We make robots for line builders and sell them through dealers, who also install and service them. Our customers move and spot-weld heavy car-body parts. They need a floor-standing six-axis industrial robot arm that picks up a full gripper or welding gun, carries it across the cell and sets it down at any angle, on three shifts.

The arm stands on a concrete factory floor among dust, splashes and weld smoke. Its controller has a cabinet of its own and isn't part of this job. Dealers must be able to change a motor or the whole wrist on site, with hand tools and a hoist. Cables mustn't hang where they can catch on fixtures.

It is a middle-priced machine. Cost matters, but a stopped line costs the customer more than the arm does.

| Need | Target or limit |
|---|---|
| Volume | 3,000 a year |
| Payload at the tool face | 210 kg |
| Load's centre | up to 250 mm ahead of the tool face and 200 mm off its axis |
| Reach, base axis to wrist centre | 2,655 mm |
| Turn about the base | at least ±160° |
| Speed, first three axes | at least 80°/s each |
| Speed, wrist axes | at least 105, 105 and 170°/s |
| Repeatability | ±0.5 mm |
| Tool face | ISO 9409-1-160-6-M10 |
| Mass, with all that fixes it to the floor | at most 1,900 kg |
| Floor fixing | within 1.4 m square |
| Supply | 400 V, 2.5 kW on average |
| Protection | IP54 |
| Services on the upper arm | air; 24 V with two inputs and two outputs |

---

**What 210 kg does at full stretch**

The load weighs 2,060 N. With the lower arm 76° forward and the forearm level, its centre is 2.81 m ahead of the shoulder: 2,060 × 2.81 = 5.8 kN m. I estimate 5.9 kN m more from the arm itself. The shoulder (J2) must therefore hold nearly 12 kN m, the elbow (J3) about 5.3 and the wrist about 1.1. These three figures shape the arm.

**Decisions**

1. **Proportions that give the reach.** The shoulder is 312 mm ahead of the base axis, the lower arm 1,075 long, and the wrist centre 1,280 ahead of the elbow and 225 above it. At 76° of lean this gives 312 + 1,075 sin 76° + √(1,280² + 225²) = 2,655 mm.

2. **Springs carry half of the shoulder's load at full stretch.** Without help, J2 needs a motor and reducer of nearly twice the size. A counterweight 0.5 m behind J2 would need 6,000 / (9.81 × 0.5) = 1,220 kg, which breaks the mass limit. A gas cylinder is shorter, but dealers would have to recharge it. I choose two nested steel springs, about 91 N/mm together, in a case that swings on the turret. At 76° they pull 29 kN on a 0.21 m lever, or 6.1 kN m. With the arm upright the lever is almost nil, as it should be. The springs are wound in opposite hands and shot-peened, since the inner wire reaches 8 × 10,960 × 150 / (π × 20³) × 1.2 = 630 MPa.

3. **A single-sided arm on the reducers' own bearings.** A fork would need a second bearing in line at each joint and would enclose the motors. Cycloidal reducers come with two angular-contact main bearings, so one side can be enough; the maker must confirm their tilting load. The lower arm is a hollow ductile-iron box with 12 mm walls. It is held by 33 M12 screws at J2 and 30 at J3.

4. **A hollow base axis for the cables.** A motor on the J1 axis would push the harness outside. I set it 177 mm off the axis, with a 26-tooth pinion on a 92-tooth gear, and leave a pipe with a 98 mm bore through the middle. The harness twists over 580 mm, which is 310° a metre at ±180°. No cable is thicker than 6.4 mm; its maker must still show that it bears this twist.

5. **Wrist motors behind the elbow.** Three 13 kg motors at the wrist would add nearly 0.5 kN m to J3, which has nothing to spare, and would need cables through J4. Instead, spur pairs drive three shafts, one inside the other. The large reductions come last, so the shafts carry little: at J5's rated torque, 1,333 / 80 = 17 N m. The inner shaft is 19 mm thick and spans 810. It whirls at (π/0.81)² × 5,120 × 0.019/4 = 366 rad/s, or 3,500 rpm, and turns at about 2,100.

6. **An aluminium forearm.** Iron with the same walls would weigh 2.6 times as much, again on J3. The A356-T6 tube is 140 mm across with a 14 mm wall. About 3.9 kN m at its root gives 3.9 × 10⁶ / 159,000 = 25 MPa.

7. **A wrist that comes off whole.** It has short shafts of its own, which slide onto two splines. Eighteen M10 screws and two dowels hold it. Each wrist pinion passes the gears behind its own with at least 2 mm to spare, so any motor pulls straight out.

8. **Anchors spread by a floor plate.** Static tipping is about 14 kN m. Anchors under the base's own feet would stand 530 mm apart. A 1,200 mm plate spreads them to 1,110, so a row of four M20 anchors shares 14 / 1.11 = 13 kN. An emergency stop pulls harder; that force on the anchors has to be worked out.

9. **End stops.** J2 and J3 meet rubber buffers. A fixed stop on J1 would cost part of the turn, so the table's dog pushes a peg along a slot and stops at 182° either way.

**Torque, axis by axis**

Motors give 30 N m (J1 to J3) or 12 N m (J4 to J6) at stall. I take 80% efficiency.

| Axis | Needed, N m | Reducer rated | Motor gives |
|---|---|---|---|
| J1 | acceleration only | 3,140 | 4,300 |
| J2, worst near 40° of lean | about 6,300 reaching forward, 7,000 reaching back over the base | 6,300 | 6,400 |
| J3 | about 5,300 | 4,900 | 6,000 |
| J4, J5 | about 1,140 | 1,333 | 1,600 and 1,700 |
| J6 | 2,060 × 0.2 = 412 | 706 | 1,000 |

**Making, at 3,000 a year**

- Base (grey iron); table, turret, lower arm, elbow casing, wrist body, tilt housing and balancer castings (ductile iron): sand-cast, with 3 mm of stock on machined faces and openings for the cores. Welded boxes would need many seams and stress relief before boring.
- Forearm: cast round a core, heat-treated, then turned at both ends.
- Side case, side cover and J5 cover: aluminium gravity die castings, so their pockets open toward the die's halves.
- Gears: 16MnCr5, case-hardened. Spur flanks are honed and mitres lapped, because play matters here.
- Drive shafts: C45 tube or bar; the three long ones are machined mainly at the ends.
- Panels, brackets and clamps: laser-cut, and bent where needed. These numbers don't call for press tools.
- Encoder caps: moulded in PBT, 9,000 a year of each size.
- Floor plate and pads: S235, plasma-cut. The pads are ground level after welding.
- Bought: reducers, brake motors with absolute encoders, bearings, seals, sockets and cables.

**Cables and hoses**

The harness enters at the rear of the base, rises through J1, loops to the lower arm, runs in a channel under a cover and loops to the elbow. Each moving loop is clamped at both ends, but the loops at the shoulder and elbow stand out beyond the arm's outer face, where a fixture could still catch them. Before release, each of these loops must get a smooth guard that covers it through the joint's whole swing; its shape has to be worked out, and it will make the arm wider there. Nothing electrical passes J4. Air and the 24 V socket are on the elbow's front panel.

**Assembly and service**

1. Weld and grind the pads, anchor the plate, and dowel and bolt the base on.
2. Fit the J1 stop, cable pipe, reducer, table and centre gear. Lower the turret over two long pins, which guide it before it reaches the bearing.
3. Fit the J2 reducer, lower arm and motor, then the elbow with J3.
4. Bolt on the forearm with its shafts, then the finished wrist, then the wrist motors.
5. Lay the harness with both panels off, then close them.
6. Close the balancer under a press. Pin it with the arm upright and a jack screw holding the rod; it comes off the same way.

**Check against the brief**

The model doesn't yet have the changes that must come before release: it still has the smaller J3 reducer and the smaller J2 reducer and motor, and the J1 stop's present peg and keeper without buffers, and the small buffers of J2 and J3, and it lacks the guards for the shoulder and elbow cable loops.

| Target | Verdict |
|---|---|
| 210 kg | not shown when reaching forward: even at the tool face, J3 needs about 5,300 − 2,060 × 0.25 = 4,800 of 4,900 N m, too close for an estimate; just missed at J2 when reaching back over the base at full stretch |
| Load's centre | missed at J3, and at J2 when reaching back: each about a tenth over rated torque at full stretch, under half of peak; lifting while reaching back also takes J2's motor past its 30 N m; J2 reaching forward not shown, at 6,300 of 6,300 N m; wrist met, 1,140 of 1,333 |
| Reach | met, 2,655 mm |
| Base turn | met, ±180° as drawn; the J1 stop's buffers may take some of it, but must leave ±160° |
| Speeds | 95, 90, 95, 120, 120 and 190°/s by gearing, at up to 3,975 of 4,000 rpm; to be tested with full load |
| Repeatability | to be tested; J1's gear play is 0.24 / 138 / 51 × 2,655 = 0.09 mm at the wrist |
| Tool face | met, six M10 on a 160 mm circle |
| Mass | met as drawn, 1,660 kg estimated; the larger drives, cable guards and stop buffers will add to it |
| Floor fixing | met, 1.2 m square |
| 400 V | met, all six motors |
| 2.5 kW average | to be tested |
| IP54 | to be tested |
| Services | met: air, and 24 V with two inputs and two outputs |
| Motor or wrist changed on site | drawn for it, to be tried; the brakes are in the motors, so the arm must be propped first |
| Three shifts | not shown; the reducers' and bearings' lives have to be worked out |
| Cables that can't catch | missed at the shoulder and elbow loops |
| Middle price | not costed |

**Weak spots I accept, but for those that must be cured before release**

- A J3 reducer as large as J2's would cure J3's overload, but would put more weight at the end of the lower arm. It must go in, and J2 must get a larger reducer and motor as well: reaching back already asks 7,000 N m of it, or 7,000 / (265 × 0.8) = 33 N m at the motor. They must be sized with the heavier elbow, and share the 240 kg left under the mass limit with the cable guards and the new buffers of J1, J2 and J3.
- Lifting the full load at full speed, reaching forward near 40° of lean, takes J2 6,300 × 1.57 / 0.8 = 12.4 kW, not the motor's 5.5, so it is short-time work at best. J2's larger motor must be chosen for it, and the peak curve of J3's must allow its share, or J3 needs a stronger one too.
- The J1 stop absorbs an estimated 2 kJ of the 4.4 kJ in a fully stretched arm at full speed. Brakes and the controller's limits must do the stopping, and a bent peg and keeper are replaced. If those fail, the arm can break through toward people, so the stop must get buffers that take the whole 4.4 kJ and the push of a motor that still drives, and a peg and keeper that bear their force, proved by running into it at full load and speed. The buffers may cost some of the turn beyond the ±160° asked for.
- The load alone brings 210 × (2.81 × 1.57)² / 2 = 2 kJ to J2's buffer, 54 mm across and 12 thick, and 0.9 kJ to J3's, 30 by 8. Rubber that small can't absorb it, so larger buffers must go in, and must leave J2 the 76° of lean that the reach needs.
- Heavy places in the castings may hold small voids, so the first ones are X-rayed.
- The springs' life needs a test.

design.py (build123d, millimetres) builds the pieces and their assembly, and ends with product, the parts list, where each made piece names the folder of its shop programs. Its other words: bodies: what moves as one, the first standing still; joins: how the copies of a body hold; joints: a tree, each at 0 in the pose drawn; stops: copies that meet at the end of a range; loops: pins that close a linkage; couples: gears, screws, belts and cables; followers: pushed along until they touch; springs: their two ends; order: each copy with the way it comes from, and how far; show: about six seconds of the product at work; stands: false if it is held, hung or bolted down; mounted: what a wall, door or bench holds; hosted: borne by the machine named in part_of; pushed: stays until it is moved on; yearly: how many are made in a year; spec: the ratings, loads, sizes and flows of such a product; drives: what moves each axis; tools: tool points with their payload; harnesses: wires and cables with their ends, holds and runs, cut to length; tolerances: datums, sizes and fits that matter, by piece. Part 1 of 5:

FILE: design.py
"""Six-axis handling robot: 210 kg payload, 2655 mm reach, with spring balancer, on its floor plate."""
import math
from collections import namedtuple
from functools import cache

from build123d import *


# ---------------------------------------------------------------- axes
SHOULDER_HEIGHT, SHOULDER_AHEAD = 670, 312
ARM_LENGTH, ELBOW_RISE, FOREARM_LENGTH, HAND_LENGTH = 1075, 225, 1280, 235
ARM_LEAN, FOREARM_PITCH = 60, 8
J3_RANGE, J5_SWING = (-79, 170), 125  # J3 against the arm
PLATE_SIDE, PLATE_T = 1200, 32
PAD_T = PLATE_T - 0.4  # the pads are cut from the same plate, and ground level once they are welded on
STOCK = 3  # machining allowance on castings
DRAFT = 2
FIT, LARGE_FIT = 0.04, 0.16  # play of a spigot, and of one from 160 up, taken off the shaft
PRESS = 0.02  # interference of a ground seat
RING_PRESS = 0.012  # seat of a ball bearing's outer ring, which goes in with retaining compound
CUP_PRESS, RACE_PLAY = 0.02, 0.01  # a drawn-cup needle bearing takes a seat of N6 and a hardened race of h6
SEAL_LIP, SEAL_RIM = 0.5, 0.15  # squeeze of a shaft seal, a side
KEY_PLAY = 0.06  # of a key in its hub, D10
CAST_GAP = 4  # between a cast face and what moves past it
CORD, GROOVE_WIDTH, GROOVE_DEPTH = 2, 2.6, 1.6  # O-rings: squeezed 20%, grooves filled to 75%

# Sketch planes: UP has x, y and looks up; SIDE has y, z and looks to +x; AHEAD has x, z and looks forward.
UP, SIDE, AHEAD = Plane.XY, Plane.YZ, Plane.XZ
CENTRE = [(0, 0)]

BASE = Pos(0, 0, PLATE_T + PAD_T)
ARM = BASE * Pos(0, -SHOULDER_AHEAD, SHOULDER_HEIGHT) * Rot(-ARM_LEAN, 0, 0)
ELBOW = ARM * Pos(0, 0, ARM_LENGTH) * Rot(ARM_LEAN - FOREARM_PITCH, 0, 0)
FOREARM = ELBOW * Pos(0, 0, ELBOW_RISE) * AHEAD.location
WRIST = ELBOW * Pos(0, -FOREARM_LENGTH, ELBOW_RISE)


def polar(radius, angle, about=(0, 0)):
    return about[0] + radius * math.cos(math.radians(angle)), about[1] + radius * math.sin(math.radians(angle))


def ring(pcd, count, first=0):
    return [polar(pcd / 2, first + 360 * k / count) for k in range(count)]


def groups(pcd, each, pitch, centres=(60, 180, 300)):
    """A bolt circle in groups, which stand between a reducer's cranks."""
    return [polar(pcd / 2, c + pitch * (k - (each - 1) / 2)) for c in centres for k in range(each)]


def corners(u, v, about=(0, 0)):
    return [(about[0] + i * u, about[1] + j * v) for i in (-1, 1) for j in (-1, 1)]


def rect(u0, u1, v0, v1, radius=0):
    return [(u0, v0, radius), (u1, v0, radius), (u1, v1, radius), (u0, v1, radius)]


def square(side, radius=0):
    return rect(-side / 2, side / 2, -side / 2, side / 2, radius)


def both_sides(half, across=0):
    """An outline from its one half, mirrored in the first or second coordinate."""
    return half + [tuple(-c if i == across else c for i, c in enumerate(p)) for p in reversed(half)]


def at(plane, point=(0, 0), height=0, turn=0, way=1):
    """The plane moved to a point and height, turned about its normal, and looking the same way or back."""
    u, v = polar(1, turn)
    return Plane(plane.from_local_coords((*point, height)), plane.x_dir * u + plane.y_dir * v, plane.z_dir * way)


# A machined feature from start to end along the plane's normal. core: the diameter that is already open; island: that of a boss left in it.
# Kinds: face, cove (a face with a round inner corner), pad (a square face), slot (from its first point to its second), seat (a fitting bore with a lead-in), spot (flat-bottomed), groove, drill, tap, ream.
# A rim is the broken outer edge of a face: round, or along its outline. pointed: it ends in the drill's cone.
Cut = namedtuple("Cut", "kind plane points d start end core through island pointed outline", defaults=(0, False, 0, False, None))
LEAD_IN, EDGE_BREAK, PLATE_BREAK = 0.8, 0.5, 1
PLUG_SEAT, PLUG_SUNK = 20, 2  # the spot face under a sealing plug's head
CLEARANCE = {4: 4.5, 6: 6.6, 8: 9, 10: 11, 12: 13.5, 16: 17.5, 20: 24}
HEAD = {4: 7, 6: 10, 8: 13, 10: 16, 12: 18, 16: 24, 20: 30}
PITCH = {4: 0.7, 6: 1, 8: 1.25, 10: 1.5, 12: 1.75, 14: 1.5, 16: 2, 20: 2.5, 22: 1.5, 24: 3}
SOCKET = {4: 3, 6: 5, 8: 6, 10: 8, 12: 10, 16: 14, 20: 17}


def radial(plane, radius, angle, height):
    """A plane that looks outward from a cylinder round the plane's normal."""
    u, v = polar(1, angle)
    return Plane(plane.from_local_coords((radius * u, radius * v, height)), plane.z_dir, plane.x_dir * u + plane.y_dir * v)


def zero_mark(plane, radius, angle, height):
    """Each axis has two of these holes, which a two-pin gauge enters at its zero."""
    return Cut("ream", radial(plane, radius, angle, height), CENTRE, 6, 0, -8, pointed=True)


def broken_rim(plane, d, face, way, point=(0, 0), outline=None):
    """The chamfer round a machined face that looks this way."""
    return Cut("rim", plane, [point], d, face, face - way * EDGE_BREAK, outline=outline)


# ---------------------------------------------------------------- bought drives
# Cycloidal reducers, built to the robot maker's drawing: the carrier's face is z = 0. rated: N m. case: where it starts, its flange starts and ends, and it ends.
# case_way: the side that the case's screw heads are sunk in (0: plain holes, None: tapped). Insides
Reducer = namedtuple("Reducer", "rated ratio length case flange barrel carrier bore case_holes case_screw case_way carrier_holes carrier_screw bolt_through crank sun gears_at")
REDUCERS = {
    "J1": Reducer(3140, 51, 125, (10, 40, 70, 115), 440, 380, 300, 138, ring(412, 24, 7.5), 12, None, groups(255, 4, 18), 16, True, 105, 66, 113),
    "J2": Reducer(6300, 265, 138, (36, 36, 66, 130), 372, 326, 272, 58, ring(348, 24, 7.5), 12, -1, groups(236, 11, 10), 12, False, 62, 18, 1),
    "J3": Reducer(4900, 250, 138, (30, 30, 66, 130), 330, 284, 240, 58, ring(306, 24, 7.5), 12, -1, groups(208, 10, 11), 12, False, 55, 18, 1),
    "J4": Reducer(1333, 56, 105, (8, 35, 75, 97), 236, 192, 166, 60, ring(212, 12, 15), 10, -1, groups(146, 6, 15), 10, False, 48, 27, 94),
    "J5": Reducer(1333, 80, 91, (8, 48, 74, 84), 244, 200, 160, 40, ring(222, 12, 15), 10, 0, groups(116, 3, 20), 12, True, 42, 15, 80),
    "J6": Reducer(706, 81, 61, (4, 23, 55, 60), 266, 196, 160, 50, groups(242, 3, 8, (45, 135, 225, 315)), 8, -1, groups(132, 4, 16), 10, True, 42, 11, 1),
}
R1, R2, R3, R4, R5, R6 = REDUCERS.values()
J6_SQUARE, J5_DOWELS = 212, [polar(58, a) for a in (100, 260)]
J4_DOWELS, J5_CASE_DOWELS = [polar(73, a) for a in (120, 240)], [polar(111, a) for a in (120, 240)]
# A pilot centres each reducer. Its two dowels are pressed into the casting; they slip into the reducer, where at least one hole is a short slot.
DOWEL, DOWEL_SUNK, DOWEL_HOLE_DEPTH, DOWEL_SLOT = (10, 30), 14, 18, 11
DOWEL_POSITION = 0.05  # each pair of holes is reamed in one set-up
J1_GREASE_WAY, J6_GREASE_WAY = (135, 0), (-42, 0)  # holes through the carriers to the drains
J1_FACE, J2_FACE, J3_FACE, J4_FACE, J5_FACE, J6_FACE = 215, 150, 270, 980, -69, 213  # the carriers' faces

# Servo motors: the flange's face is z = 0, the shaft points to +z.
Motor = namedtuple("Motor", "square length flange spigot pcd screw shaft shoulder tip key end_screw power encoder cap_pcd")
LARGE = Motor(174, 215, 18, 114.3, 200, 12, 32, 10, 70, 10, 8, -160, -197, 156)
SMALL = Motor(130, 160, 12, 110, 145, 8, 24, 8, 50, 8, 6, -108, -144, 114)
SOCKET_RISE, CAP_WALL = 12, 3
J1_MOTOR_FACE, J2_MOTOR_FACE, J3_MOTOR_FACE, WRIST_MOTOR_FACE = 440, -30, 60, 145

# ---------------------------------------------------------------- bearings and circlips
# Bore, outside, width.
B6826, B6210, B6812, B6810, B16006, B6203, B6003 = (130, 165, 18), (50, 90, 20), (60, 78, 10), (50, 65, 7), (30, 55, 9), (17, 40, 12), (17, 35, 10)
B3303, B3205 = DOUBLE_ROW = (17, 47, 22.2), (25, 52, 20.6)
B6824, J1_LOWER_BEARING = (120, 150, 16), 95  # in the J1 carrier, under the sun gear
J1_UPPER_BEARING = 380  # in the turret, over the centre gear
# Wave washers preload the outer rings that slide in their seats. fitted, free: their heights.
Wave = namedtuple("Wave", "outer inner t fitted free waves newtons")
J1_WAVE, SIDE_WAVE = Wave(164, 151, 1, 3, 5, 6, 400), Wave(34.6, 29, 0.4, 1.7, 3, 3, 60)
HK4020, HK3520, HK1816, HK1210 = (40, 47, 20), (35, 42, 20), (18, 24, 16), (12, 16, 10)
# Bore circlips to DIN 472, and their grooves.
Circlip = namedtuple("Circlip", "bore t lug b hole gap groove slot")
CLIP35, CLIP52 = Circlip(35, 1.5, 5.4, 3.4, 2.5, 6.8, 37, 1.6), Circlip(52, 2, 6.7, 4.7, 2.5, 7.6, 55, 2.15)
CLIP55, CLIP90 = Circlip(55, 2, 6.8, 5, 2.5, 8, 58, 2.15), Circlip(90, 3, 8.6, 7.6, 3.5, 12, 93.5, 3.15)
SHIM_T = 1  # DIN 988, chosen to set the mitre gears' backlash


def clip_groove(clip, plane, face, way):
    """The groove beside a bearing's face."""
    return Cut("groove", plane, CENTRE, clip.groove, face + way * clip.slot, face, clip.bore - 4)


# ---------------------------------------------------------------- gears
# blank: the turned outline (radius, height); key: the keyway's width.
Spur = namedtuple("Spur", "module teeth start end key bore blank")
KEYWAY_DEPTH = {5: 2.3, 6: 2.8, 8: 3.3, 10: 3.3}  # DIN 6885
BACKLASH, MITRE_BACKLASH, CHAMFER = 0.08, 0.04, 0.5  # backlash in modules, of honed spur gears and of lapped mitres
SMALL_BORE, SMALL_SEAT = 17 - PRESS / 2, 17 + PRESS / 2  # gears that share a 17 k5 seat with a ball bearing


def spur(module, teeth, start, end, key, bore, hub=0, hub_start=None, hub_end=None, recess=None, nest=None, nose=CHAMFER):
    """recess and nest: diameter and floor of a counterbore in the front and in the rear face. nose: the chamfer at the hub's end."""
    tip, r = module * (teeth + 2) / 2, bore / 2
    rim = [(tip, start), (tip, end)]
    if hub_start is not None:
        rim = [(hub / 2, hub_start), (hub / 2, start), *rim]
    if hub_end is not None:
        rim += [(hub / 2, end), (hub / 2, hub_end - nose), (hub / 2 - nose, hub_end)]
    if recess:
        rim += [(recess[0] / 2, end), (recess[0] / 2, recess[1])]
    if nest:
        rim = [(nest[0] / 2, nest[1]), (nest[0] / 2, start + CHAMFER), (nest[0] / 2 + CHAMFER, start), *rim]
    first, last = rim[0][1], rim[-1][1]
    return Spur(module, teeth, start, end, key, bore, [(r, first + CHAMFER), (r + CHAMFER, first), *rim, (r + CHAMFER, last), (r, last - CHAMFER)])


J1_PINION = spur(3, 26, 65, 90, LARGE.key, LARGE.shaft, 50, LARGE.shoulder)
CENTRE_GEAR = spur(3, 92, 0, 22, 0, 138, recess=(230, 12))
# The wrist gears grow toward the front, so that each pinion passes the gears behind its own with 2 to spare.
J4_PINION = spur(2, 24, 56, 70, SMALL.key, SMALL.shaft, 40, SMALL.shoulder, recess=(32, 52))
J5_PINION = spur(2, 30, 38, 52, SMALL.key, SMALL.shaft, 42, SMALL.shoulder)
J6_PINION = spur(2, 36, 20, 34, SMALL.key, SMALL.shaft, 42, SMALL.shoulder, 52)
J4_NEST, J5_NEST = (B16006[1] - RING_PRESS, 23), (B6003[1] - RING_PRESS, 14)  # each of these gears holds the bearing of the next shaft inward
J4_GEAR = spur(2, 72, 0, 14, 5, 50, 68, hub_end=42, nest=J4_NEST, nose=3.5)
J5_GEAR = spur(2, 66, 0, 14, 5, B16006[0] - PRESS / 2, 42, hub_end=32, nest=J5_NEST, nose=2)
J4_GEAR_CUTS = {"circlip groove": clip_groove(CLIP55, UP, J4_NEST[1] - B16006[2], -1)}
J5_GEAR_CUTS = {"circlip groove": clip_groove(CLIP35, UP, J5_NEST[1] - B6003[2], -1)}
J6_GEAR = spur(2, 60, 0, 14, 5, SMALL_BORE)
CROSS_GEAR = spur(2, 48, 0, 14, 5, SMALL_BORE)
PULLER_HOLES = {"puller holes": Cut("drill", UP, ring(56, 4, 45), 14, J6_GEAR.end, 0, through=True)}
J4_GEAR_AT, J5_GEAR_AT, J6_GEAR_AT = (WRIST_MOTOR_FACE + p.start for p in (J4_PINION, J5_PINION, J6_PINION))
J4_BEARING_AT, J5_BEARING_AT, J6_BEARING_AT = J4_GEAR_AT + J4_GEAR.blank[-2][1], J4_GEAR_AT + J4_NEST[1] - B16006[2], J5_GEAR_AT + J5_NEST[1] - B6003[2]
CENTRE_GEAR_AT, CENTRE_GEAR_SCREWS = 352, ring(162, 6)
CENTRE_GEAR_CUTS = {"screw holes": Cut("drill", UP, CENTRE_GEAR_SCREWS, CLEARANCE[8], 12, 0, through=True)}
SIDE_GEARS_AT = 112


def centres(a, b):
    return a.module * (a.teeth + b.teeth) / 2


def meshed(gear, turn, pinion, towards):
    """How far a pinion is turned that stands in that direction from the gear."""
    return towards + 180 + 180 / pinion.teeth + (towards - turn) * gear.teeth / pinion.teeth


Mitre = namedtuple("Mitre", "module teeth face bore key key_at back hub end nest", defaults=(None,))
FIRST_MITRE = Mitre(2.5, 21, 12, SMALL_BORE, 5, 27.5, 31, 26, 35)  # J6, at the wrist's centre
SMALL_MITRE = Mitre(2.5, 17, 10, 0, 0, None, 26, 31, 31)  # J6, in the tilt housing; each is cut on its shaft
LARGE_MITRE = Mitre(2.5, 32, 14, 30, 6, 58.5, 45, 50 + PRESS, 66, (B6203[1] - RING_PRESS, FIRST_MITRE.end + SHIM_T + B6203[2]))  # J5
CROSS_SHAFT = centres(J6_GEAR, CROSS_GEAR)  # ahead of the J5 axis
GEAR_SEAT = 46  # from a mitre's apex to its bearing
MITRE_CENTRE = 12

J1_MOTOR_ANGLE, J4_MOTOR_ANGLE, J5_MOTOR_ANGLE, J6_MOTOR_ANGLE = 150, 33, 135, 225
J1_MOTOR = polar(centres(J1_PINION, CENTRE_GEAR), J1_MOTOR_ANGLE)
WRIST_MOTORS = [polar(centres(J4_PINION, J4_GEAR), J4_MOTOR_ANGLE), polar(centres(J5_PINION, J5_GEAR), J5_MOTOR_ANGLE), polar(centres(J6_PINION, J6_GEAR), J6_MOTOR_ANGLE)]

Splines = namedtuple("Splines", "module teeth length neck")
J4_SPLINE, J5_SPLINE, J6_SPLINE = Splines(1.5, 34, 22, 16), Splines(1, 32, 20, 10), Splines(0.8, 20, 16, 9)
SPLINE_ANGLE, SPLINE_PLAY = 25, 0.05
KEYS = {5: (14, 3), 6: (12, 3.5)}  # width: length, depth in the shaft

# steps: diameter, end and kind; seats and races are ground. keys: their places. cup: the needle bearing in the splined end.
Shaft = namedtuple("Shaft", "bore start steps key keys spline cup", defaults=(None, None))


def splined(spline, end):
    return spline.module * (spline.teeth + 2), end, "spline"


# The forearm's three shafts lie one inside the other, measured forward from the elbow. Each is located by a ball bearing at its gear, is carried again at the J4 reducer,
# and ends in a spline. The J6 shaft spans 810, and so whirls at 3500 rpm; it turns 2100 at most.
J4_SHAFT = Shaft(40, 225, [(50 + PRESS, J4_BEARING_AT + B6210[2], "seat"), (57, 828, "plain"), splined(J4_SPLINE, 866)], 5, [234], J4_SPLINE)
J5_SHAFT = Shaft(22, 198, [(J5_GEAR.bore + PRESS, J5_BEARING_AT + B16006[2], "seat"), (36, 954, "plain"), (HK3520[0] - RACE_PLAY, 980, "race"), splined(J5_SPLINE, 1010)], 5, [207], J5_SPLINE, HK1816)
J6_SHAFT = Shaft(0, J6_GEAR_AT - 2, [(SMALL_SEAT, J6_BEARING_AT + B6003[2], "seat"), (19, 990, "plain"), (HK1816[0] - RACE_PLAY, 1012, "race"), splined(J6_SPLINE, 1037)], 5, [J6_GEAR_AT + 7], J6_SPLINE)
J4_INPUT_END, J4_INPUT_BEARINGS = 978, (890, 969)
# The wrist has short shafts of its own, whose couplings slide onto those splines when it is bolted on.
NECK_BEARING_AT, MITRE_BEARING_AT, NEST_FLOOR = 1096, FOREARM_LENGTH - LARGE_MITRE.end, FOREARM_LENGTH - LARGE_MITRE.nest[1]
J5_WRIST_SHAFT = Shaft(20, 1066, [splined(J5_SPLINE, NECK_BEARING_AT), (50 + PRESS, NECK_BEARING_AT + B6210[2], "seat"), (57, 1120, "plain"), (36, MITRE_BEARING_AT, "plain"),
                                  (LARGE_MITRE.bore + PRESS, NEST_FLOOR - 2.5, "seat")], LARGE_MITRE.key, [FOREARM_LENGTH - LARGE_MITRE.key_at], J5_SPLINE, HK1816)
J6_WRIST_SHAFT = Shaft(0, 1039, [splined(J6_SPLINE, 1064), (HK1816[0] - RACE_PLAY, NEST_FLOOR - 2, "race"), (22, NEST_FLOOR, "plain"),
                                 (SMALL_SEAT, FOREARM_LENGTH - FIRST_MITRE.key_at + 8, "seat")], FIRST_MITRE.key, [FOREARM_LENGTH - FIRST_MITRE.key_at], J6_SPLINE)
# A bolt in each side shaft's end draws its gear and outer bearing on, so that no force passes the balls or the mitres' teeth.
SIDE_SHAFT_END, SIDE_KEY_AT = 138, SIDE_GEARS_AT + 7
DRAW_THREAD = {"draw thread": Cut("tap", UP, CENTRE, 6, SIDE_SHAFT_END, SIDE_SHAFT_END - 12)}
IDLER_SHAFT = Shaft(0, FIRST_MITRE.key_at - 8, [(SMALL_SEAT, FIRST_MITRE.end + SHIM_T, "seat"), (23, GEAR_SEAT, "plain"), (SMALL_SEAT, SIDE_SHAFT_END, "seat")], 5, [FIRST_MITRE.key_at, SIDE_KEY_AT])
STUB_SHAFT = Shaft(0, SMALL_MITRE.back, [(24, GEAR_SEAT - SHIM_T, "plain"), (SMALL_SEAT, SIDE_SHAFT_END, "seat")], 5, [SIDE_KEY_AT])
J6_INPUT_MOUTH = SMALL_MITRE.end + SHIM_T + B3205[2]
MITRE_SHANK = Shaft(0, SMALL_MITRE.back, [(SMALL_MITRE.hub, SMALL_MITRE.end, "plain"), (B3205[0] + PRESS / 2, J6_INPUT_MOUTH - 0.4, "seat"), (SMALL_SEAT, 74, "seat")], 5, [64])
Coupling = namedtuple("Coupling", "spline d length")
J5_COUPLING, J6_COUPLING = Coupling(J5_SPLINE, 42, 108), Coupling(J6_SPLINE, 25, 45)

GREASE_NIPPLE_D = 6  # thread, major diameter
GREASE_NIPPLE_DEEP = 5.5  # length of the thread
GREASE_NIPPLE_AF = 7  # hexagon, across flats
GREASE_NIPPLE_BODY = 3  # height of the hexagon
GREASE_NIPPLE_ANGLE = 0  # the head's lean from the thread's axis
GREASE_NIPPLE_Z = 3  # height at which the head's axis leaves the thread's
GREASE_NIPPLE_OUT = 0  # along the head's axis to its foot
GREASE_NIPPLE_HEAD = 6.5  # diameter of the head's bead, which the coupler grips

# ---------------------------------------------------------------- cable clamps and panels
CLAMP_GAPS = {"Conduit": 40, "Axis": 42, "Trunk": 36, "Branch": 28}
CLAMP_SIZES = ["Axis", "Axis", "Axis", "Branch", "Trunk", "Conduit", "Conduit", "Conduit", "Trunk"]  # from the base to the elbow
GROMMETS = {"Axis": ("Cable grommet", 35), "Trunk": ("Trunk grommet", 28), "Branch": ("Branch grommet", 21)}  # they line every clamp that has no conduit in it: name and bore
GASKET_T, GASKET_GAP = 2, 1.7
Entry = namedtuple("Entry", "length width window screws")
LARGE_ENTRY, SMALL_ENTRY, ENTRY_T = Entry(147, 84, rect(-56, 56, -32, 32, 8), corners(65, 28)), Entry(73, 58, rect(-22, 22, -22, 22, 20), [(-30, 0), (30, 0)]), 17
ENTRIES = {"Base entry": (LARGE_ENTRY, 35), "Trunk entry": (SMALL_ENTRY, 28), "Branch entry": (SMALL_ENTRY, 22.5), "Motor entry": (SMALL_ENTRY, 12)}  # size and bore
# The whole harness stands on the J1 axis between the first two clamps, and twists over 580, which is 310 degrees a metre.
TWIST_FROM, TWIST_TO, LOOP_SPAN = 95, 675, 124
CLAMP_T, CLAMP_WIDTH, CLAMP_LENGTH = 2, 30, 96
CLAMP_SCREWS = [(-39, 0), (39, 0)]
SHEET_T, PANEL_T, BRACKET_T = 3, 6, 6
BRACKET_FOOT, BRACKET_SCREWS = 48, [(-32, 33), (32, 33)]
ELBOW_BRACKET_LEG = 128

# ---------------------------------------------------------------- floor plate and base
ANCHOR_PITCH = 370
ANCHORS = [((i - 1.5) * ANCHOR_PITCH, (j - 1.5) * ANCHOR_PITCH) for i in range(4) for j in range(4) if i in (0, 3) or j in (0, 3)]
PLATE_OUTLINE = rect(-PLATE_SIDE / 2, PLATE_SIDE / 2, -PLATE_SIDE / 2, PLATE_SIDE / 2, 6)
PAD_OUTLINE = rect(255, 456, -147, 147, 6)
FOOT_BOLT = (265, 200)
FOOT_BOLTS = corners(*FOOT_BOLT) + corners(*FOOT_BOLT[::-1])
PAD_BOLTS = [(sum(FOOT_BOLT) / math.sqrt(2), s * (FOOT_BOLT[0] - FOOT_BOLT[1]) / math.sqrt(2)) for s in (-1, 1)]
FOOT_T, BASE_UNDERSIDE, BASE_REAR, BOX_MIDDLE = 35, 6, 440, 107
FOOT_DOWELS, FOOT_WASHER_T, LONG_DOWEL = [(-272, 272), (272, 272)], 4, (12, 60)
BOTTOM_COVER_D, BOTTOM_SCREWS, BOTTOM_DRAINS = 444, ring(422, 6), ring(380, 6, 30)
BASE_BRACKET, BASE_BRACKET_LEG = at(UP, (0, -BRACKET_T - CLAMP_GAPS["Axis"] / 2), BASE_UNDERSIDE), TWIST_FROM + CLAMP_WIDTH / 2 - BASE_UNDERSIDE
BASE_BRACKET_SCREWS = [(u, v + BASE_BRACKET.origin.Y) for u, v in BRACKET_SCREWS]
TROUGH, GUTTER_ANGLES, ROOF_HOLES = J1_FACE + 4, (50, 130), ring(340, 6, 30)  # the trough round the reducer drains outward, at the rear
REAR_PANEL = at(AHEAD, (0, BOX_MIDDLE), -BASE_REAR, 180, -1)
REAR_PANEL_SCREWS = corners(129, 76) + [(0, -76), (0, 76)]
REAR_OPENING, EARTH_BOSS = rect(-118, 118, -65, 65, 8), at(REAR_PANEL, (100, -50), -24)
# A wall parts the connector box from the room under the cable pipe, which drains through the bottom cover.
PARTITION, PARTITION_T = at(AHEAD, (0, 100), -200, 180, -1), 14
# Old grease leaves the J1 reducer at its lowest point, through a sump under the carrier and a way in a rib.
J1_DRAIN, J1_SUMP, J1_MARK_ANGLE = radial(UP, 286, 0, 199), (62, 143), 160
# The table's dog pushes a peg along a slot at the rear, and so meets a hard stop at 182 degrees either way.
PEG_AT, PEG_TRAVEL, PEG_D, PEG_FOOT, PEG_PLAY = 335, 56, 40, 70, 0.2
PEG_FLOOR, KEEPER_AT, KEEPER_T, KEEPER_WIDTH, PEG_TOP = 216, 238, 12, 134, 290
PEG_ENDS = [(-PEG_TRAVEL, PEG_AT), (PEG_TRAVEL, PEG_AT)]
STOP_PEG = [(0, PEG_FLOOR), (PEG_FOOT / 2 - 1, PEG_FLOOR), (PEG_FOOT / 2, PEG_FLOOR + 1), (PEG_FOOT / 2, KEEPER_AT - 1.3), (PEG_FOOT / 2 - 1, KEEPER_AT - 0.3), (PEG_D / 2 + 1, KEEPER_AT - 0.3),
            (PEG_D / 2, KEEPER_AT + 1), (PEG_D / 2, PEG_TOP - 2), (PEG_D / 2 - 2, PEG_TOP), (0, PEG_TOP)]
KEEPER_OUTLINE, KEEPER_WINDOW = [rect(-PEG_TRAVEL - half, PEG_TRAVEL + half, PEG_AT - half, PEG_AT + half, corner) for half, corner in ((KEEPER_WIDTH / 2, 30), (PEG_D / 2 + 2, PEG_D / 2))]
KEEPER_SCREWS = corners(92, 43, (0, PEG_AT)) + [(0, PEG_AT - 49), (0, PEG_AT + 49)]
FLOOR_PLATE_CUTS = {"anchor holes": Cut("drill", UP, ANCHORS, 22, PLATE_T, 0, through=True)}
PAD_CUTS = {
    "base bolt threads": Cut("tap", UP, PAD_BOLTS, 20, PAD_T, 0, through=True),
    "dowel hole": Cut("ream", UP, [(math.hypot(*FOOT_DOWELS[0]), 0)], LONG_DOWEL[0], PAD_T, 0, through=True),
}
BASE_CUTS = {
    "feet": Cut("face", UP, corners(235, 250), 240, -STOCK, 0),
    "bolt lands": Cut("face", UP, FOOT_BOLTS, 39, 47, FOOT_T),
    "bolt holes": Cut("drill", UP, FOOT_BOLTS, CLEARANCE[20], FOOT_T, 0, through=True),
    "locating holes": Cut("drill", UP, [(-280, -300), (280, -300)], 12, FOOT_T + 2, 0, through=True),
    "dowel holes": Cut("ream", UP, FOOT_DOWELS, LONG_DOWEL[0], FOOT_T + 2, 0, through=True),
    "plug threads": Cut("tap", UP, ROOF_HOLES, 10, TROUGH, TROUGH - 14),
    "fixture holes": Cut("drill", UP, ROOF_HOLES, 8, TROUGH, 179, through=True),
    "carrier pilot": Cut("seat", UP, CENTRE, R1.carrier, J1_FACE + 4, J1_FACE, 104),
    "pipe collar": Cut("seat", UP, CENTRE, 119, J1_FACE, J1_FACE - 8, 104),
    "pipe bore": Cut("seat", UP, CENTRE, 110, J1_FACE - 8, 178, 104),
    "carrier threads": Cut("tap", UP, R1.carrier_holes, 16, J1_FACE, J1_FACE - 26),
    "bottom cover threads": Cut("tap", UP, BOTTOM_SCREWS, 6, BASE_UNDERSIDE, 24, through=True),
    "panel threads": Cut("tap", REAR_PANEL, REAR_PANEL_SCREWS, 6, 0, -14),
    "earth thread": Cut("tap", EARTH_BOSS, CENTRE, 6, 0, -12),
    "J1 zero mark": zero_mark(UP, 286, J1_MARK_ANGLE, 206),
    "peg slot": Cut("slot", UP, PEG_ENDS, PEG_FOOT + PEG_PLAY, KEEPER_AT, PEG_FLOOR, PEG_FOOT - 2 * STOCK),
    "keeper face": Cut("slot", UP, PEG_ENDS, KEEPER_WIDTH + 32, KEEPER_AT + STOCK, KEEPER_AT),
    "keeper threads": Cut("tap", UP, KEEPER_SCREWS, 10, KEEPER_AT, KEEPER_AT - 20),
    "slot drain": Cut("drill", AHEAD, [(-30, PEG_FLOOR + 4.5)], 8, -PEG_AT - KEEPER_WIDTH / 2, -PEG_AT - PEG_FOOT / 2, through=True),
    "J1 drain way": Cut("drill", J1_DRAIN, CENTRE, 12.5, 0, J1_SUMP[1] - 3 - J1_DRAIN.origin.X),
    "J1 drain": Cut("tap", J1_DRAIN, CENTRE, 14, 0, -14),
    "entry threads": Cut("tap", PARTITION, LARGE_ENTRY.screws, 4, 0, -9),
}
PIPE_SEAL = (110, 130, 12)
PIPE = [(49, 186), (50, 185), (54, 185), (55.05, 187), (55.05, J1_FACE - 8), (59, J1_FACE - 8), (59, J1_FACE), (55, J1_FACE), (55, 419), (53.5, 423), (51, 423), (49, 420)]

# ---------------------------------------------------------------- table and turret
TABLE_R, TABLE_TOP, TURRET_R, TURRET_FLOOR, J1_MOTOR_PLATE = 290, 335, 262, 372, 408
TABLE_SEAT = J1_FACE + R1.case[2]
TURRET_BOLTS = [polar(240, a) for a in (-55, -35, -15, 5, 25, 45, 65, 104, 120, 195, 215, 232)]
TURRET_DOWEL_ANGLES, DIAMOND_LAND, DIAMOND_PLAY = (15, 205), 2.5, 0.06  # the second is a diamond pin, whose lands stand square to the line between the two
TURRET_DOWELS, DOWELS_PROUD = [polar(240, a) for a in TURRET_DOWEL_ANGLES], 35  # they guide the turret before it reaches the pipe and the bearing
TABLE_CUTS = {
    "top face": Cut("face", UP, CENTRE, 540, TABLE_TOP + STOCK, TABLE_TOP, 370),
    "case seat": Cut("seat", UP, CENTRE, R1.flange + 6, TABLE_SEAT - STOCK, TABLE_SEAT, R1.barrel - 6),
    "case pilot": Cut("seat", UP, CENTRE, R1.barrel, TABLE_SEAT, TABLE_TOP + 1, R1.barrel - 6),
    "screw heads": Cut("spot", UP, R1.case_holes, 20, TABLE_TOP, TABLE_TOP - 14),
    "screw holes": Cut("drill", UP, R1.case_holes, CLEARANCE[12], TABLE_TOP - 14, TABLE_SEAT - STOCK, through=True),
    "turret threads": Cut("tap", UP, TURRET_BOLTS, 16, TABLE_TOP, TABLE_TOP - 30),
    "dowel holes": Cut("ream", UP, TURRET_DOWELS, LONG_DOWEL[0], TABLE_TOP, TABLE_TOP + DOWELS_PROUD - LONG_DOWEL[1] - 1),
    "dog threads": Cut("tap", UP, ring(552, 6), 10, 300, 264, through=True),
    "J1 zero mark": zero_mark(UP, TABLE_R, J1_MARK_ANGLE, 287),
}
SHOULDER = (-SHOULDER_AHEAD, SHOULDER_HEIGHT)
SHOULDER_SIDE = at(SIDE, SHOULDER)
BELL_R, BELL_FLANGE_R, BELL_FACE, BELL_WALL = 235, 245, 93, 16
J2_SEAT = J2_FACE - R2.case[2]
TRUNNION, BALANCER_X, CHEEK_GAP, CHEEK_T = (325, 685), 185, 320, 40
CHEEKS = [BALANCER_X - CHEEK_GAP / 2 - CHEEK_T, BALANCER_X + CHEEK_GAP / 2 + CHEEK_T]  # outer faces
CHEEK_FACES = [at(SIDE, TRUNNION, CHEEKS[0] + 2, way=-1), at(SIDE, TRUNNION, CHEEKS[1] - 2)]
PIN_D, PIN_FLANGE, PIN_FLANGE_T, PIN_SCREWS = 40, 92, 10, ring(68, 4, 45)
PIN_BORE = PIN_D + 0.03  # F7, as the pins are ground to h6 for their needles
Buffer = namedtuple("Buffer", "d t thread")
J2_BUFFER, J3_BUFFER = Buffer(54, 12, 10), Buffer(30, 8, 8)
STOP_ANGLES, STOP_R, STOP_X = (217.5, 61), 275, 49  # the buffers' faces round J2
STOP_FACES = [Plane((STOP_X, *polar(STOP_R, a, SHOULDER)), (1, 0, 0), (0, *polar(1, a + s))) for a, s in zip(STOP_ANGLES, (-90, 90))]
# Clamp seats: x runs from screw to screw, y along the cables.
TURRET_CLAMPS = [at(UP, polar(155, 205), 440, 115), at(UP, polar(155, -15), 440, -105), at(AHEAD, (325, 462), 100, -90)]
# A plate covers the window in the left cheek, and carries the clamps of the harness's loop.
CABLE_WINDOW = [(-66, 395, 24), (178, 395, 24), (178, 748, 40), (-66, 803, 40)]
CABLE_PLATE, CABLE_PLATE_OUTLINE = at(SIDE, height=CHEEKS[0] - PANEL_T), [(-95, 515, 6), (206, 515, 6), (206, 774, 6), (-95, 843, 6)]
CABLE_PLATE_SCREWS = [(-81, z) for z in (540, 680, 820)] + [(192, z) for z in (540, 650, 760)] + [(55, 792)]
LOOP_CLAMPS = [(0, TWIST_TO), (LOOP_SPAN, TWIST_TO - 20)]
CABLE_PLATE_CUTS = {
    "screw holes": Cut("drill", UP, CABLE_PLATE_SCREWS, CLEARANCE[8], PANEL_T, 0, through=True),
    "clamp threads": Cut("tap", UP, [(y + u, z) for y, z in LOOP_CLAMPS for u, _ in CLAMP_SCREWS], 6, PANEL_T, 0, through=True),
}
# The J2 reducer has a grease chamber of its own in the dome, with a pocket out to its inlet and one to its drain.
GREASE_R, GREASE_WALL, GREASE_PORT_R, GREASE_PORT_ANGLES = 168, 12, 205, (5, -80)
J2_INLET, J2_DRAIN = [at(SIDE, polar(GREASE_PORT_R, a, SHOULDER), BELL_FACE) for a in GREASE_PORT_ANGLES]
TURRET_NIPPLES = [at(UP, polar(128, 60), 400), J2_INLET]
CHEEK_SCREWS, REAR_RIB = [(-82, 430), (-82, 490)], at(AHEAD, (200, 410), -245, way=-1)
J1_PAD, J1_PAD_CORNER = 180, 24
TURRET_PLUG, TURRET_SHOULDER = at(UP, polar(125, 215), 400 - PLUG_SUNK), J1_UPPER_BEARING + B6826[2] + J1_WAVE.fitted
TURRET_CUTS = {
    "underside": Cut("face", UP, CENTRE, 640, TABLE_TOP - STOCK, TABLE_TOP, 300),
    "bearing seat": Cut("seat", UP, CENTRE, B6826[1] + FIT, J1_UPPER_BEARING, TURRET_SHOULDER, 110),
    "seal seat": Cut("seat", UP, CENTRE, PIPE_SEAL[1], TURRET_SHOULDER, 414, 110),
    "dowel holes": Cut("ream", UP, TURRET_DOWELS, LONG_DOWEL[0], TABLE_TOP, TURRET_FLOOR, through=True),
    "bolt holes": Cut("drill", UP, TURRET_BOLTS, CLEARANCE[16], TABLE_TOP, TURRET_FLOOR, through=True),
    "bolt lands": Cut("spot", UP, TURRET_BOLTS, 27, TURRET_FLOOR + 1, TURRET_FLOOR - 2),
    "J1 motor face": Cut("pad", UP, [J1_MOTOR], LARGE.square + 10, J1_MOTOR_FACE + STOCK, J1_MOTOR_FACE, 100),
    "J1 motor rim": broken_rim(UP, J1_PAD, J1_MOTOR_FACE, 1, J1_MOTOR, square(J1_PAD, J1_PAD_CORNER)),
    "J1 motor pilot": Cut("seat", UP, [J1_MOTOR], LARGE.spigot, J1_MOTOR_PLATE, J1_MOTOR_FACE + STOCK + 1, 108),
    "J1 motor threads": Cut("tap", at(UP, J1_MOTOR), ring(LARGE.pcd, 4, 45), 12, J1_MOTOR_FACE, J1_MOTOR_FACE - 21),
    "case seat": Cut("seat", SHOULDER_SIDE, CENTRE, R2.flange + 2, BELL_FACE, J2_SEAT, R2.barrel - 6),
    "case pilot": Cut("seat", SHOULDER_SIDE, CENTRE, R2.barrel, J2_SEAT, 51, R2.barrel - 6),
    "case threads": Cut("tap", SHOULDER_SIDE, R2.case_holes, 12, J2_SEAT, J2_SEAT - 22),
    "stop block threads": Cut("tap", SHOULDER_SIDE, [polar(226, a) for a in range(60, 256, 15)], 10, BELL_FACE, BELL_FACE - 16),
    "J2 motor face": Cut("face", SHOULDER_SIDE, CENTRE, 244, J2_MOTOR_FACE - STOCK, J2_MOTOR_FACE, 108),
    "J2 motor pilot": Cut("seat", SHOULDER_SIDE, CENTRE, LARGE.spigot, J2_MOTOR_FACE, 1, 108),
    "J2 motor threads": Cut("tap", SHOULDER_SIDE, ring(LARGE.pcd, 4, 45), 12, J2_MOTOR_FACE, J2_MOTOR_FACE + 21),
    "cable plate threads": Cut("tap", SIDE, CABLE_PLATE_SCREWS, 8, CHEEKS[0], CHEEKS[0] + CHEEK_T, through=True),
    "pad threads": Cut("tap", SIDE, [(90, 520), (130, 520)] + [(y, 358) for y in (-107, -67, 187, 227)], 8, CHEEKS[1] + 5, CHEEKS[1] - 10),
    "cheek threads": Cut("tap", SIDE, [(y, 392) for y in (20, 45, 70, 95)] + CHEEK_SCREWS, 8, CHEEKS[1], CHEEKS[1] - 14),
    **{f"{side} pin land": Cut("face", face, CENTRE, PIN_FLANGE + 2, 3, 0, 32) for side, face in zip(("left", "right"), CHEEK_FACES)},
    **{f"{side} pin bore": Cut("seat", face, CENTRE, PIN_BORE, 0, -CHEEK_T, 32) for side, face in zip(("left", "right"), CHEEK_FACES)},
    **{f"{side} pin threads": Cut("tap", face, PIN_SCREWS, 6, 0, -15) for side, face in zip(("left", "right"), CHEEK_FACES)},
    **{f"clamp {k} threads": Cut("tap", seat, CLAMP_SCREWS, 6, 0, -13) for k, seat in enumerate(TURRET_CLAMPS, 1)},
    **{f"buffer {k} thread": Cut("tap", face, CENTRE, J2_BUFFER.thread, 0, -15) for k, face in enumerate(STOP_FACES, 1)},
    "J1 grease inlet": Cut("tap", TURRET_NIPPLES[0], CENTRE, 6, 0, -20, through=True),
    "J1 vent seat": Cut("spot", TURRET_PLUG, CENTRE, PLUG_SEAT, PLUG_SUNK, 0),
    "J1 air vent": Cut("tap", TURRET_PLUG, CENTRE, 10, 0, PLUG_SUNK - 20, through=True),
    "J2 grease inlet": Cut("tap", TURRET_NIPPLES[1], CENTRE, 6, 0, -10),
    "J2 grease way": Cut("drill", TURRET_NIPPLES[1], CENTRE, 5, 0, -42, through=True),
    "J2 drain": Cut("tap", J2_DRAIN, CENTRE, 10, 0, -14),
    "J2 drain way": Cut("drill", J2_DRAIN, CENTRE, 8.5, 0, -42, through=True),
    "rib threads": Cut("tap", REAR_RIB, [(0, -19), (0, 19)], 10, 0, -14),
    "J2 zero mark": zero_mark(SHOULDER_SIDE, BELL_FLANGE_R, 187.5, 76),
}

# ---------------------------------------------------------------- lower arm
# Sections: distance from J2, inner and outer face, front and back.
ARM_ROWS = [(0, 121, 247, -188, 186), (100, 110, 268, -186, 158), (200, 90, 304, -183, 104), (300, 85, 338, -181, 66), (400, 104, 360, -180, 51), (520, 135, 366, -178, 48),
            (640, 166, 366, -176, 51), (760, 193, 366, -172, 64), (870, 207, 365, -165, 90), (975, 226, 358, -156, 122), (1075, 249, 344, -145, 145)]
ARM_WALL, ARM_CORNER = 12, 24
SHOULDER_HUB, ELBOW_HUB = (195, 116, 253), (152, 243, 350)  # radius, inner and outer face
J2_HEADS, J3_HEADS = 200, 312
ARM_J2, ARM_J3 = at(SIDE, turn=0), at(SIDE, (0, ARM_LENGTH), turn=90)
ROD_PIN, FORK_ANGLE, EYE_WIDTH = (212, 0), 5, 60
ARM_FORK = at(SIDE, turn=FORK_ANGLE)
ROD_PIN_FACE = at(ARM_FORK, ROD_PIN, SHOULDER_HUB[2] - 2)
LUG_ANGLES, LUG_GUSSET = (124, 138.5), (120, 190)
CHANNEL_Y, CHANNEL_WIDTH, CHANNEL_FLOOR, ARM_PAD = -60, 104, 310, 369
ARM_COVER = at(SIDE, (CHANNEL_Y, 520), ARM_PAD)
ARM_COVER_OUTLINE, ARM_COVER_SCREWS = rect(-80, 80, -125, 125, 8), corners(64, 105)
ARM_CLAMPS = [at(SIDE, (CHANNEL_Y, 280), CHANNEL_FLOOR + 16), at(SIDE, (CHANNEL_Y, 820), ARM_PAD)]
ARM_EARS, ARM_BOSS, SPARE_CLAMP_HOLES = [(-160, 655), (34, 655), (-162, 395)], (45, 920), [[(u, along) for u, _ in CLAMP_SCREWS] for along in (34, -34)]
ARM_PLUGS = [at(SIDE, (0, 70), J2_HEADS + 8), at(SIDE, (0, ARM_LENGTH + 66), J3_HEADS + 8)]
HUB_BOSS, HUB_BOSS_FACE = polar(170, -95), SHOULDER_HUB[2] + 6
# Half a degree beyond either end of J3, a dog on the elbow's flange meets a buffer on the arm's front or rear flank.
J3_DOG_ANGLES, J3_DOG_WIDTH, J3_STOP_R, J3_STOP_X, J3_OVERRUN = (142, 104), 34, 194, 222, 0.5
J3_STOP_ANGLES = [face - limit + s * J3_OVERRUN for face, limit, s in zip(J3_DOG_ANGLES, J3_RANGE, (1, -1))]
J3_STOP_FACES = [Plane((J3_STOP_X, *polar(J3_STOP_R, a, (0, ARM_LENGTH))), (1, 0, 0), (0, *polar(1, a + s))).offset(-J3_BUFFER.t) for a, s in zip(J3_STOP_ANGLES, (-90, 90))]
J3_PAD, J3_PAD_LENGTH = rect(-J3_DOG_WIDTH / 2, 28, -25, 25, 4), 50
ARM_CUTS = {
    "J2 pilot": Cut("seat", ARM_J2, CENTRE, R2.carrier, J2_FACE - 4, J2_FACE, 190),
    "J3 pilot": Cut("seat", ARM_J3, CENTRE, R3.carrier, J3_FACE - 4, J3_FACE, 164),
    "J2 screw land": Cut("face", ARM_J2, CENTRE, 266, J2_HEADS + STOCK, J2_HEADS, 210),
    "J3 screw land": Cut("face", ARM_J3, CENTRE, 234, J3_HEADS + STOCK, J3_HEADS, 184),
    "J2 screw holes": Cut("drill", ARM_J2, R2.carrier_holes, CLEARANCE[12], J2_FACE, J2_HEADS + STOCK, through=True),
    "J3 screw holes": Cut("drill", ARM_J3, R3.carrier_holes, CLEARANCE[12], J3_FACE, J3_HEADS + STOCK, through=True),
    "pin land": Cut("face", ROD_PIN_FACE, CENTRE, PIN_FLANGE + 2, 10, 0, 32),
    "pin bore": Cut("seat", ROD_PIN_FACE, CENTRE, PIN_BORE, 0, -137, 32),
    "pin threads": Cut("tap", ROD_PIN_FACE, PIN_SCREWS, 6, 0, -15),
    "cover threads": Cut("tap", ARM_COVER, ARM_COVER_SCREWS, 6, 0, -12),
    "tooling hole": Cut("drill", SIDE, [ARM_BOSS], 10, ARM_PAD - 2, 242, through=True),
    "ear threads": Cut("tap", SIDE, ARM_EARS, 8, ARM_PAD, ARM_PAD - 9),
    "hub boss thread": Cut("tap", SIDE, [HUB_BOSS], 6, HUB_BOSS_FACE, HUB_BOSS_FACE - 12),
    "hub threads": Cut("tap", SIDE, [polar(172, a) for a in (193, 199)], 4, SHOULDER_HUB[2], SHOULDER_HUB[2] - 8),
    "dimples": Cut("drill", SIDE, [(y, 175) for y in range(-156, -65, 18)], 5, 300, 292, pointed=True),
    "J2 zero mark": zero_mark(ARM_J2, SHOULDER_HUB[0], 187.5, 135),
    "J3 zero mark": zero_mark(ARM_J3, ELBOW_HUB[0], -67.5, 256),
    **{f"clamp {k} threads": Cut("tap", seat, CLAMP_SCREWS + SPARE_CLAMP_HOLES[k - 1], 6, 0, -13) for k, seat in enumerate(ARM_CLAMPS, 1)},
    **{f"J{k} grease outlet": Cut("tap", seat, CENTRE, 10, 0, -25, through=True) for k, seat in enumerate(ARM_PLUGS, 2)},
    **{f"buffer {k} thread": Cut("tap", face, CENTRE, J3_BUFFER.thread, 0, -15) for k, face in enumerate(J3_STOP_FACES, 1)},
}

# ---------------------------------------------------------------- balancer, measured from its trunnions toward the arm
ROD_PIN_AT = polar(ROD_PIN[0], FORK_ANGLE - ARM_LEAN, SHOULDER)
BALANCER_SPAN = math.dist(TRUNNION, ROD_PIN_AT)
BALANCER = BASE * Plane((BALANCER_X, *TRUNNION), (1, 0, 0), (0, ROD_PIN_AT[0] - TRUNNION[0], ROD_PIN_AT[1] - TRUNNION[1])).location
CASE_R, CASE_WALL, CASE_REAR, CASE_MOUTH, CASE_BORE = 140, 13, -320, 335, 236
CASE_SCREWS = ring(258, 12, 15)
BOSS_FACES = [at(SIDE, height=s * (CHEEK_GAP / 2 - CAST_GAP), way=s) for s in (-1, 1)]
EYE_FLAT, ROD_LENGTH, ROD_D, ROD_THREAD, PISTON_T, PISTON_CUP = 62, 600, 40, 24, 20, 38
PISTON_AT, SPRING_SEAT = BALANCER_SPAN - EYE_FLAT - ROD_LENGTH, CASE_MOUTH - 6
# The springs pull 10 kN with the arm upright and 29 at +76 degrees. They are coiled in opposite hands, ground flat and shot-peened;
# step: how far the inner spring's seats stand proud, which centres the outer one.
Spring = namedtuple("Spring", "wire outer coils free hand step")
OUTER_SPRING, INNER_SPRING = Spring(27, 232, 10.5, 705, "right", 0), Spring(20, 170, 14.5, 720, "left", 5)
SPRING_AT = PISTON_AT - PISTON_CUP
OUTER_PILOT, INNER_PILOT = (s.outer / 2 - s.wire - 1 for s in (OUTER_SPRING, INNER_SPRING))
# Behind each pivot's seal lies its needle bearing, and in the case a thrust washer for the pin's end.
PIVOT_SEAL, THRUST_WASHER, SEAL_SUNK, CUP_SUNK = (40, 47, 4), (26, 44, 1.5), 1, 5
PIVOT_FLOOR = CUP_SUNK + HK4020[2] + THRUST_WASHER[2]
LIFTING_BOSSES = [radial(UP, CASE_R + 8, 90, z) for z in (-170, 290)]
CASE_LUG = radial(UP, CASE_R, -55, -60)

CASE_CUTS = {
    "mouth face": Cut("face", UP, CENTRE, 290, CASE_MOUTH + STOCK, CASE_MOUTH, 220),
    "mouth rim": broken_rim(UP, 2 * CASE_R, CASE_MOUTH, 1),
    "cover pilot": Cut("seat", UP, CENTRE, CASE_BORE, CASE_MOUTH, CASE_MOUTH - 50, CASE_BORE - 6),
    "cover threads": Cut("tap", UP, CASE_SCREWS, 10, CASE_MOUTH, CASE_MOUTH - 24),
    "jack thread": Cut("tap", UP, CENTRE, 12, CASE_REAR, CASE_REAR + 20, through=True),  # a screw in it holds the rod while the pins go in or out
    "vent holes": Cut("drill", UP, ring(130, 6), 6, CASE_REAR, CASE_REAR + 24, through=True),  # they take the fixture's screws
    **{f"{side} boss": Cut("face", face, CENTRE, 100, STOCK, 0) for side, face in zip(("left", "right"), BOSS_FACES)},
    **{f"{side} bearing seat": Cut("seat", face, CENTRE, HK4020[1] - CUP_PRESS, 0, -PIVOT_FLOOR) for side, face in zip(("left", "right"), BOSS_FACES)},
    **{f"lifting thread {k}": Cut("tap", boss, CENTRE, 12, 0, -12) for k, boss in enumerate(LIFTING_BOSSES, 1)},
    "rim vent": Cut("drill", UP, [(0, 105)], 12, CASE_REAR + 10, CASE_REAR + 28, through=True),
}
ROD_BUSH, ROD_WIPER, COVER_TOP = (40, 44, 50), (40, 50, 7), 355  # the bush is steel-backed PTFE, which has its running clearance once it is pressed into a bore of H7
WIPER_AT = COVER_TOP - ROD_WIPER[2] - 1
CASE_COVER = [(ROD_BUSH[1] / 2, 285), (45, 285), *[(r, SPRING_SEAT - z) for r, z in ((45, 20), (INNER_PILOT - 3, 20), (INNER_PILOT, 17), (INNER_PILOT, INNER_SPRING.step),
                                                                                    (OUTER_PILOT, INNER_SPRING.step), (OUTER_PILOT, 0), (CASE_BORE / 2 - 1, 0))],
              ((CASE_BORE - 0.1) / 2, SPRING_SEAT + 1), ((CASE_BORE - 0.1) / 2, CASE_MOUTH), (CASE_R, CASE_MOUTH), (CASE_R, COVER_TOP - 1), (CASE_R - 1, COVER_TOP),
              (ROD_WIPER[1] / 2 + LEAD_IN, COVER_TOP), (ROD_WIPER[1] / 2, COVER_TOP - LEAD_IN), (ROD_WIPER[1] / 2, WIPER_AT), (ROD_BUSH[1] / 2 + LEAD_IN, WIPER_AT), (ROD_BUSH[1] / 2, WIPER_AT - LEAD_IN)]
CASE_COVER_CUTS = {
    "screw heads": Cut("spot", UP, CASE_SCREWS, 17, COVER_TOP, 345),
    "screw holes": Cut("drill", UP, CASE_SCREWS, CLEARANCE[10], 345, CASE_MOUTH, through=True),
    "breather": Cut("drill", UP, [(0, -53)], 5, COVER_TOP, SPRING_SEAT - 20, through=True),
}
# Both studs are tightened to 100 kN against the rod's shoulders, so that they feel little of the springs' swing; a lock nut and a set screw keep them.
NUT_H, LOCK_NUT_H, ROD_STUDS, ROD_THREADED = 21.5, 12, (58, 36), (44, 31)
ROD = [(0, -ROD_STUDS[0]), (10, -ROD_STUDS[0]), (ROD_THREAD / 2, 2 - ROD_STUDS[0]), (ROD_THREAD / 2, 0), (19, 0), ((ROD_D - FIT) / 2, 3), ((ROD_D - FIT) / 2, ROD_LENGTH - 2), (19, ROD_LENGTH),
       (ROD_THREAD / 2, ROD_LENGTH), (ROD_THREAD / 2, ROD_LENGTH + ROD_STUDS[1] - 2), (10, ROD_LENGTH + ROD_STUDS[1]), (0, ROD_LENGTH + ROD_STUDS[1])]
ROD_FLATS = (36, 10, 34)  # for the spanner: across, from and to; they never reach the bush
# The spring plate is cupped round its nuts, which lengthens the springs' room.
PISTON = [(12.25, -PISTON_T), (32, -PISTON_T), *[(r, z - PISTON_CUP) for r, z in ((32, -17), (33, -18), (50, -18), (105, -14), (116, -10), (116, -1), (115, 0), (OUTER_PILOT, 0),
                                                                                  (OUTER_PILOT, INNER_SPRING.step), (INNER_PILOT, INNER_SPRING.step), (INNER_PILOT, 20))], (50, 0), (12.25, 0)]
EYE_OUTLINE = [(-45, -45, 44), (20, -45, 40), (EYE_FLAT, -24, 4), (EYE_FLAT, 24, 4), (20, 45, 40), (-45, 45, 44)]
EYE_CUTS = {
    "bearing seat": Cut("seat", UP, CENTRE, HK4020[1] - CUP_PRESS, EYE_WIDTH / 2, -EYE_WIDTH / 2 - 1, 40),
    "rod face": Cut("face", SIDE, CENTRE, 90, EYE_FLAT + STOCK, EYE_FLAT),
    "thread relief": Cut("spot", SIDE, CENTRE, 25, EYE_FLAT, EYE_FLAT - 5),
    "rod thread": Cut("tap", SIDE, CENTRE, ROD_THREAD, EYE_FLAT - 5, 18, through=True),
    "set screw thread": Cut("tap", UP, [(36, 0)], 8, EYE_WIDTH / 2, ROD_THREAD / 2 - 2, through=True),
}


def pin_profile(length):
    r, rim = (PIN_D - RACE_PLAY) / 2, PIN_FLANGE / 2
    return [(0, -length), (r - 1, -length), (r, 2 - length), (r, 0), (rim - EDGE_BREAK, 0), (rim, EDGE_BREAK), (rim, PIN_FLANGE_T - 1), (rim - 1, PIN_FLANGE_T), (0, PIN_FLANGE_T)]


TRUNNION_PIN, EYE_PIN = pin_profile(CHEEK_T - 2 + CAST_GAP + CUP_SUNK + HK4020[2] - 0.2), pin_profile(133)
# Grease goes in through a nipple sunk in each pin: out of a trunnion pin's end, and out of the eye pin between its two bearings.
EYE_MIDDLE, NIPPLE_SEAT = BALANCER_X - ROD_PIN_FACE.origin.X, PIN_FLANGE_T - 12
PIN_CUTS = {
    "screw heads": Cut("spot", UP, PIN_SCREWS, 11, PIN_FLANGE_T, 4),
    "screw holes": Cut("drill", UP, PIN_SCREWS, CLEARANCE[6], 4, 0, through=True),
    "nipple seat": Cut("spot", UP, CENTRE, 18, PIN_FLANGE_T, NIPPLE_SEAT),
}
NIPPLE_THREAD = {"nipple thread": Cut("tap", UP, CENTRE, 6, NIPPLE_SEAT, NIPPLE_SEAT - 8)}
TRUNNION_PIN_WAYS = {"grease way": Cut("drill", UP, CENTRE, 5, NIPPLE_SEAT, TRUNNION_PIN[0][1], through=True), **NIPPLE_THREAD}
EYE_PIN_WAYS = {"grease way": Cut("drill", UP, CENTRE, 5, NIPPLE_SEAT, EYE_MIDDLE - 2, pointed=True),
                "cross way": Cut("drill", radial(UP, PIN_D / 2, 180, EYE_MIDDLE), CENTRE, 3, 0, 1 - PIN_D / 2), **NIPPLE_THREAD}

# ---------------------------------------------------------------- elbow casing and forearm
J3_SEAT, DRUM_R = J3_FACE - R3.case[2], 200
GEARBOX = at(AHEAD, (0, ELBOW_RISE))
GEARBOX_FRONT, GEARBOX_LEFT, GEARBOX_RIGHT, GEARBOX_TOP, GEARBOX_MOUTH = 245, -134, 152, 137, 160
BOX_FRONT, BOX_REAR, BOX_LEFT, BOX_RIGHT, BRACE_FACE = 240, 124, -112, 174, 165
FOREARM_SCREWS, FOREARM_FLANGE_R, FOREARM_FLANGE_T, FOREARM_DOWEL = ring(238, 12, 15), 135, 22, [(0, 119)]
ELBOW_PANEL = at(AHEAD, (28, 4), BOX_FRONT)
ELBOW_PANEL_OUTLINE, ELBOW_PANEL_SCREWS = rect(-136, 136, -77, 77, 6), corners(122, 66)
ELBOW_OPENING, PANEL_BLANKS, J3_LUG_ANGLES = rect(-108, 76, -57, 52, 30), [(95, -45), (95, 45)], (-68, 116)
TOOL_SOCKET, AIR_OUTLET = (-85, 12), (-85, -26)
ELBOW_BRACKET = at(SIDE, (-213, 274), GEARBOX_RIGHT, -90)
BOX_ROOM, BOX_BACK, BOX_PLUGS = rect(BOX_LEFT + 16, BOX_RIGHT - 16, -91, 66, 16), 144, corners(52, 40, (-12, 5))
BOX_ENTRIES = [at(UP, (136, -198), 90, 90), at(SIDE, (-180, -10), BOX_LEFT, 90, -1), at(AHEAD, (-2, 26), BOX_BACK)]  # roof, side and back
CASING_NIPPLES = [at(UP, (30, -190), ELBOW_RISE + GEARBOX_TOP), at(AHEAD, (125, 0), -170, way=-1)]
GEARBOX_PLUG = at(SIDE, (-190, ELBOW_RISE - 60), GEARBOX_LEFT, way=-1)
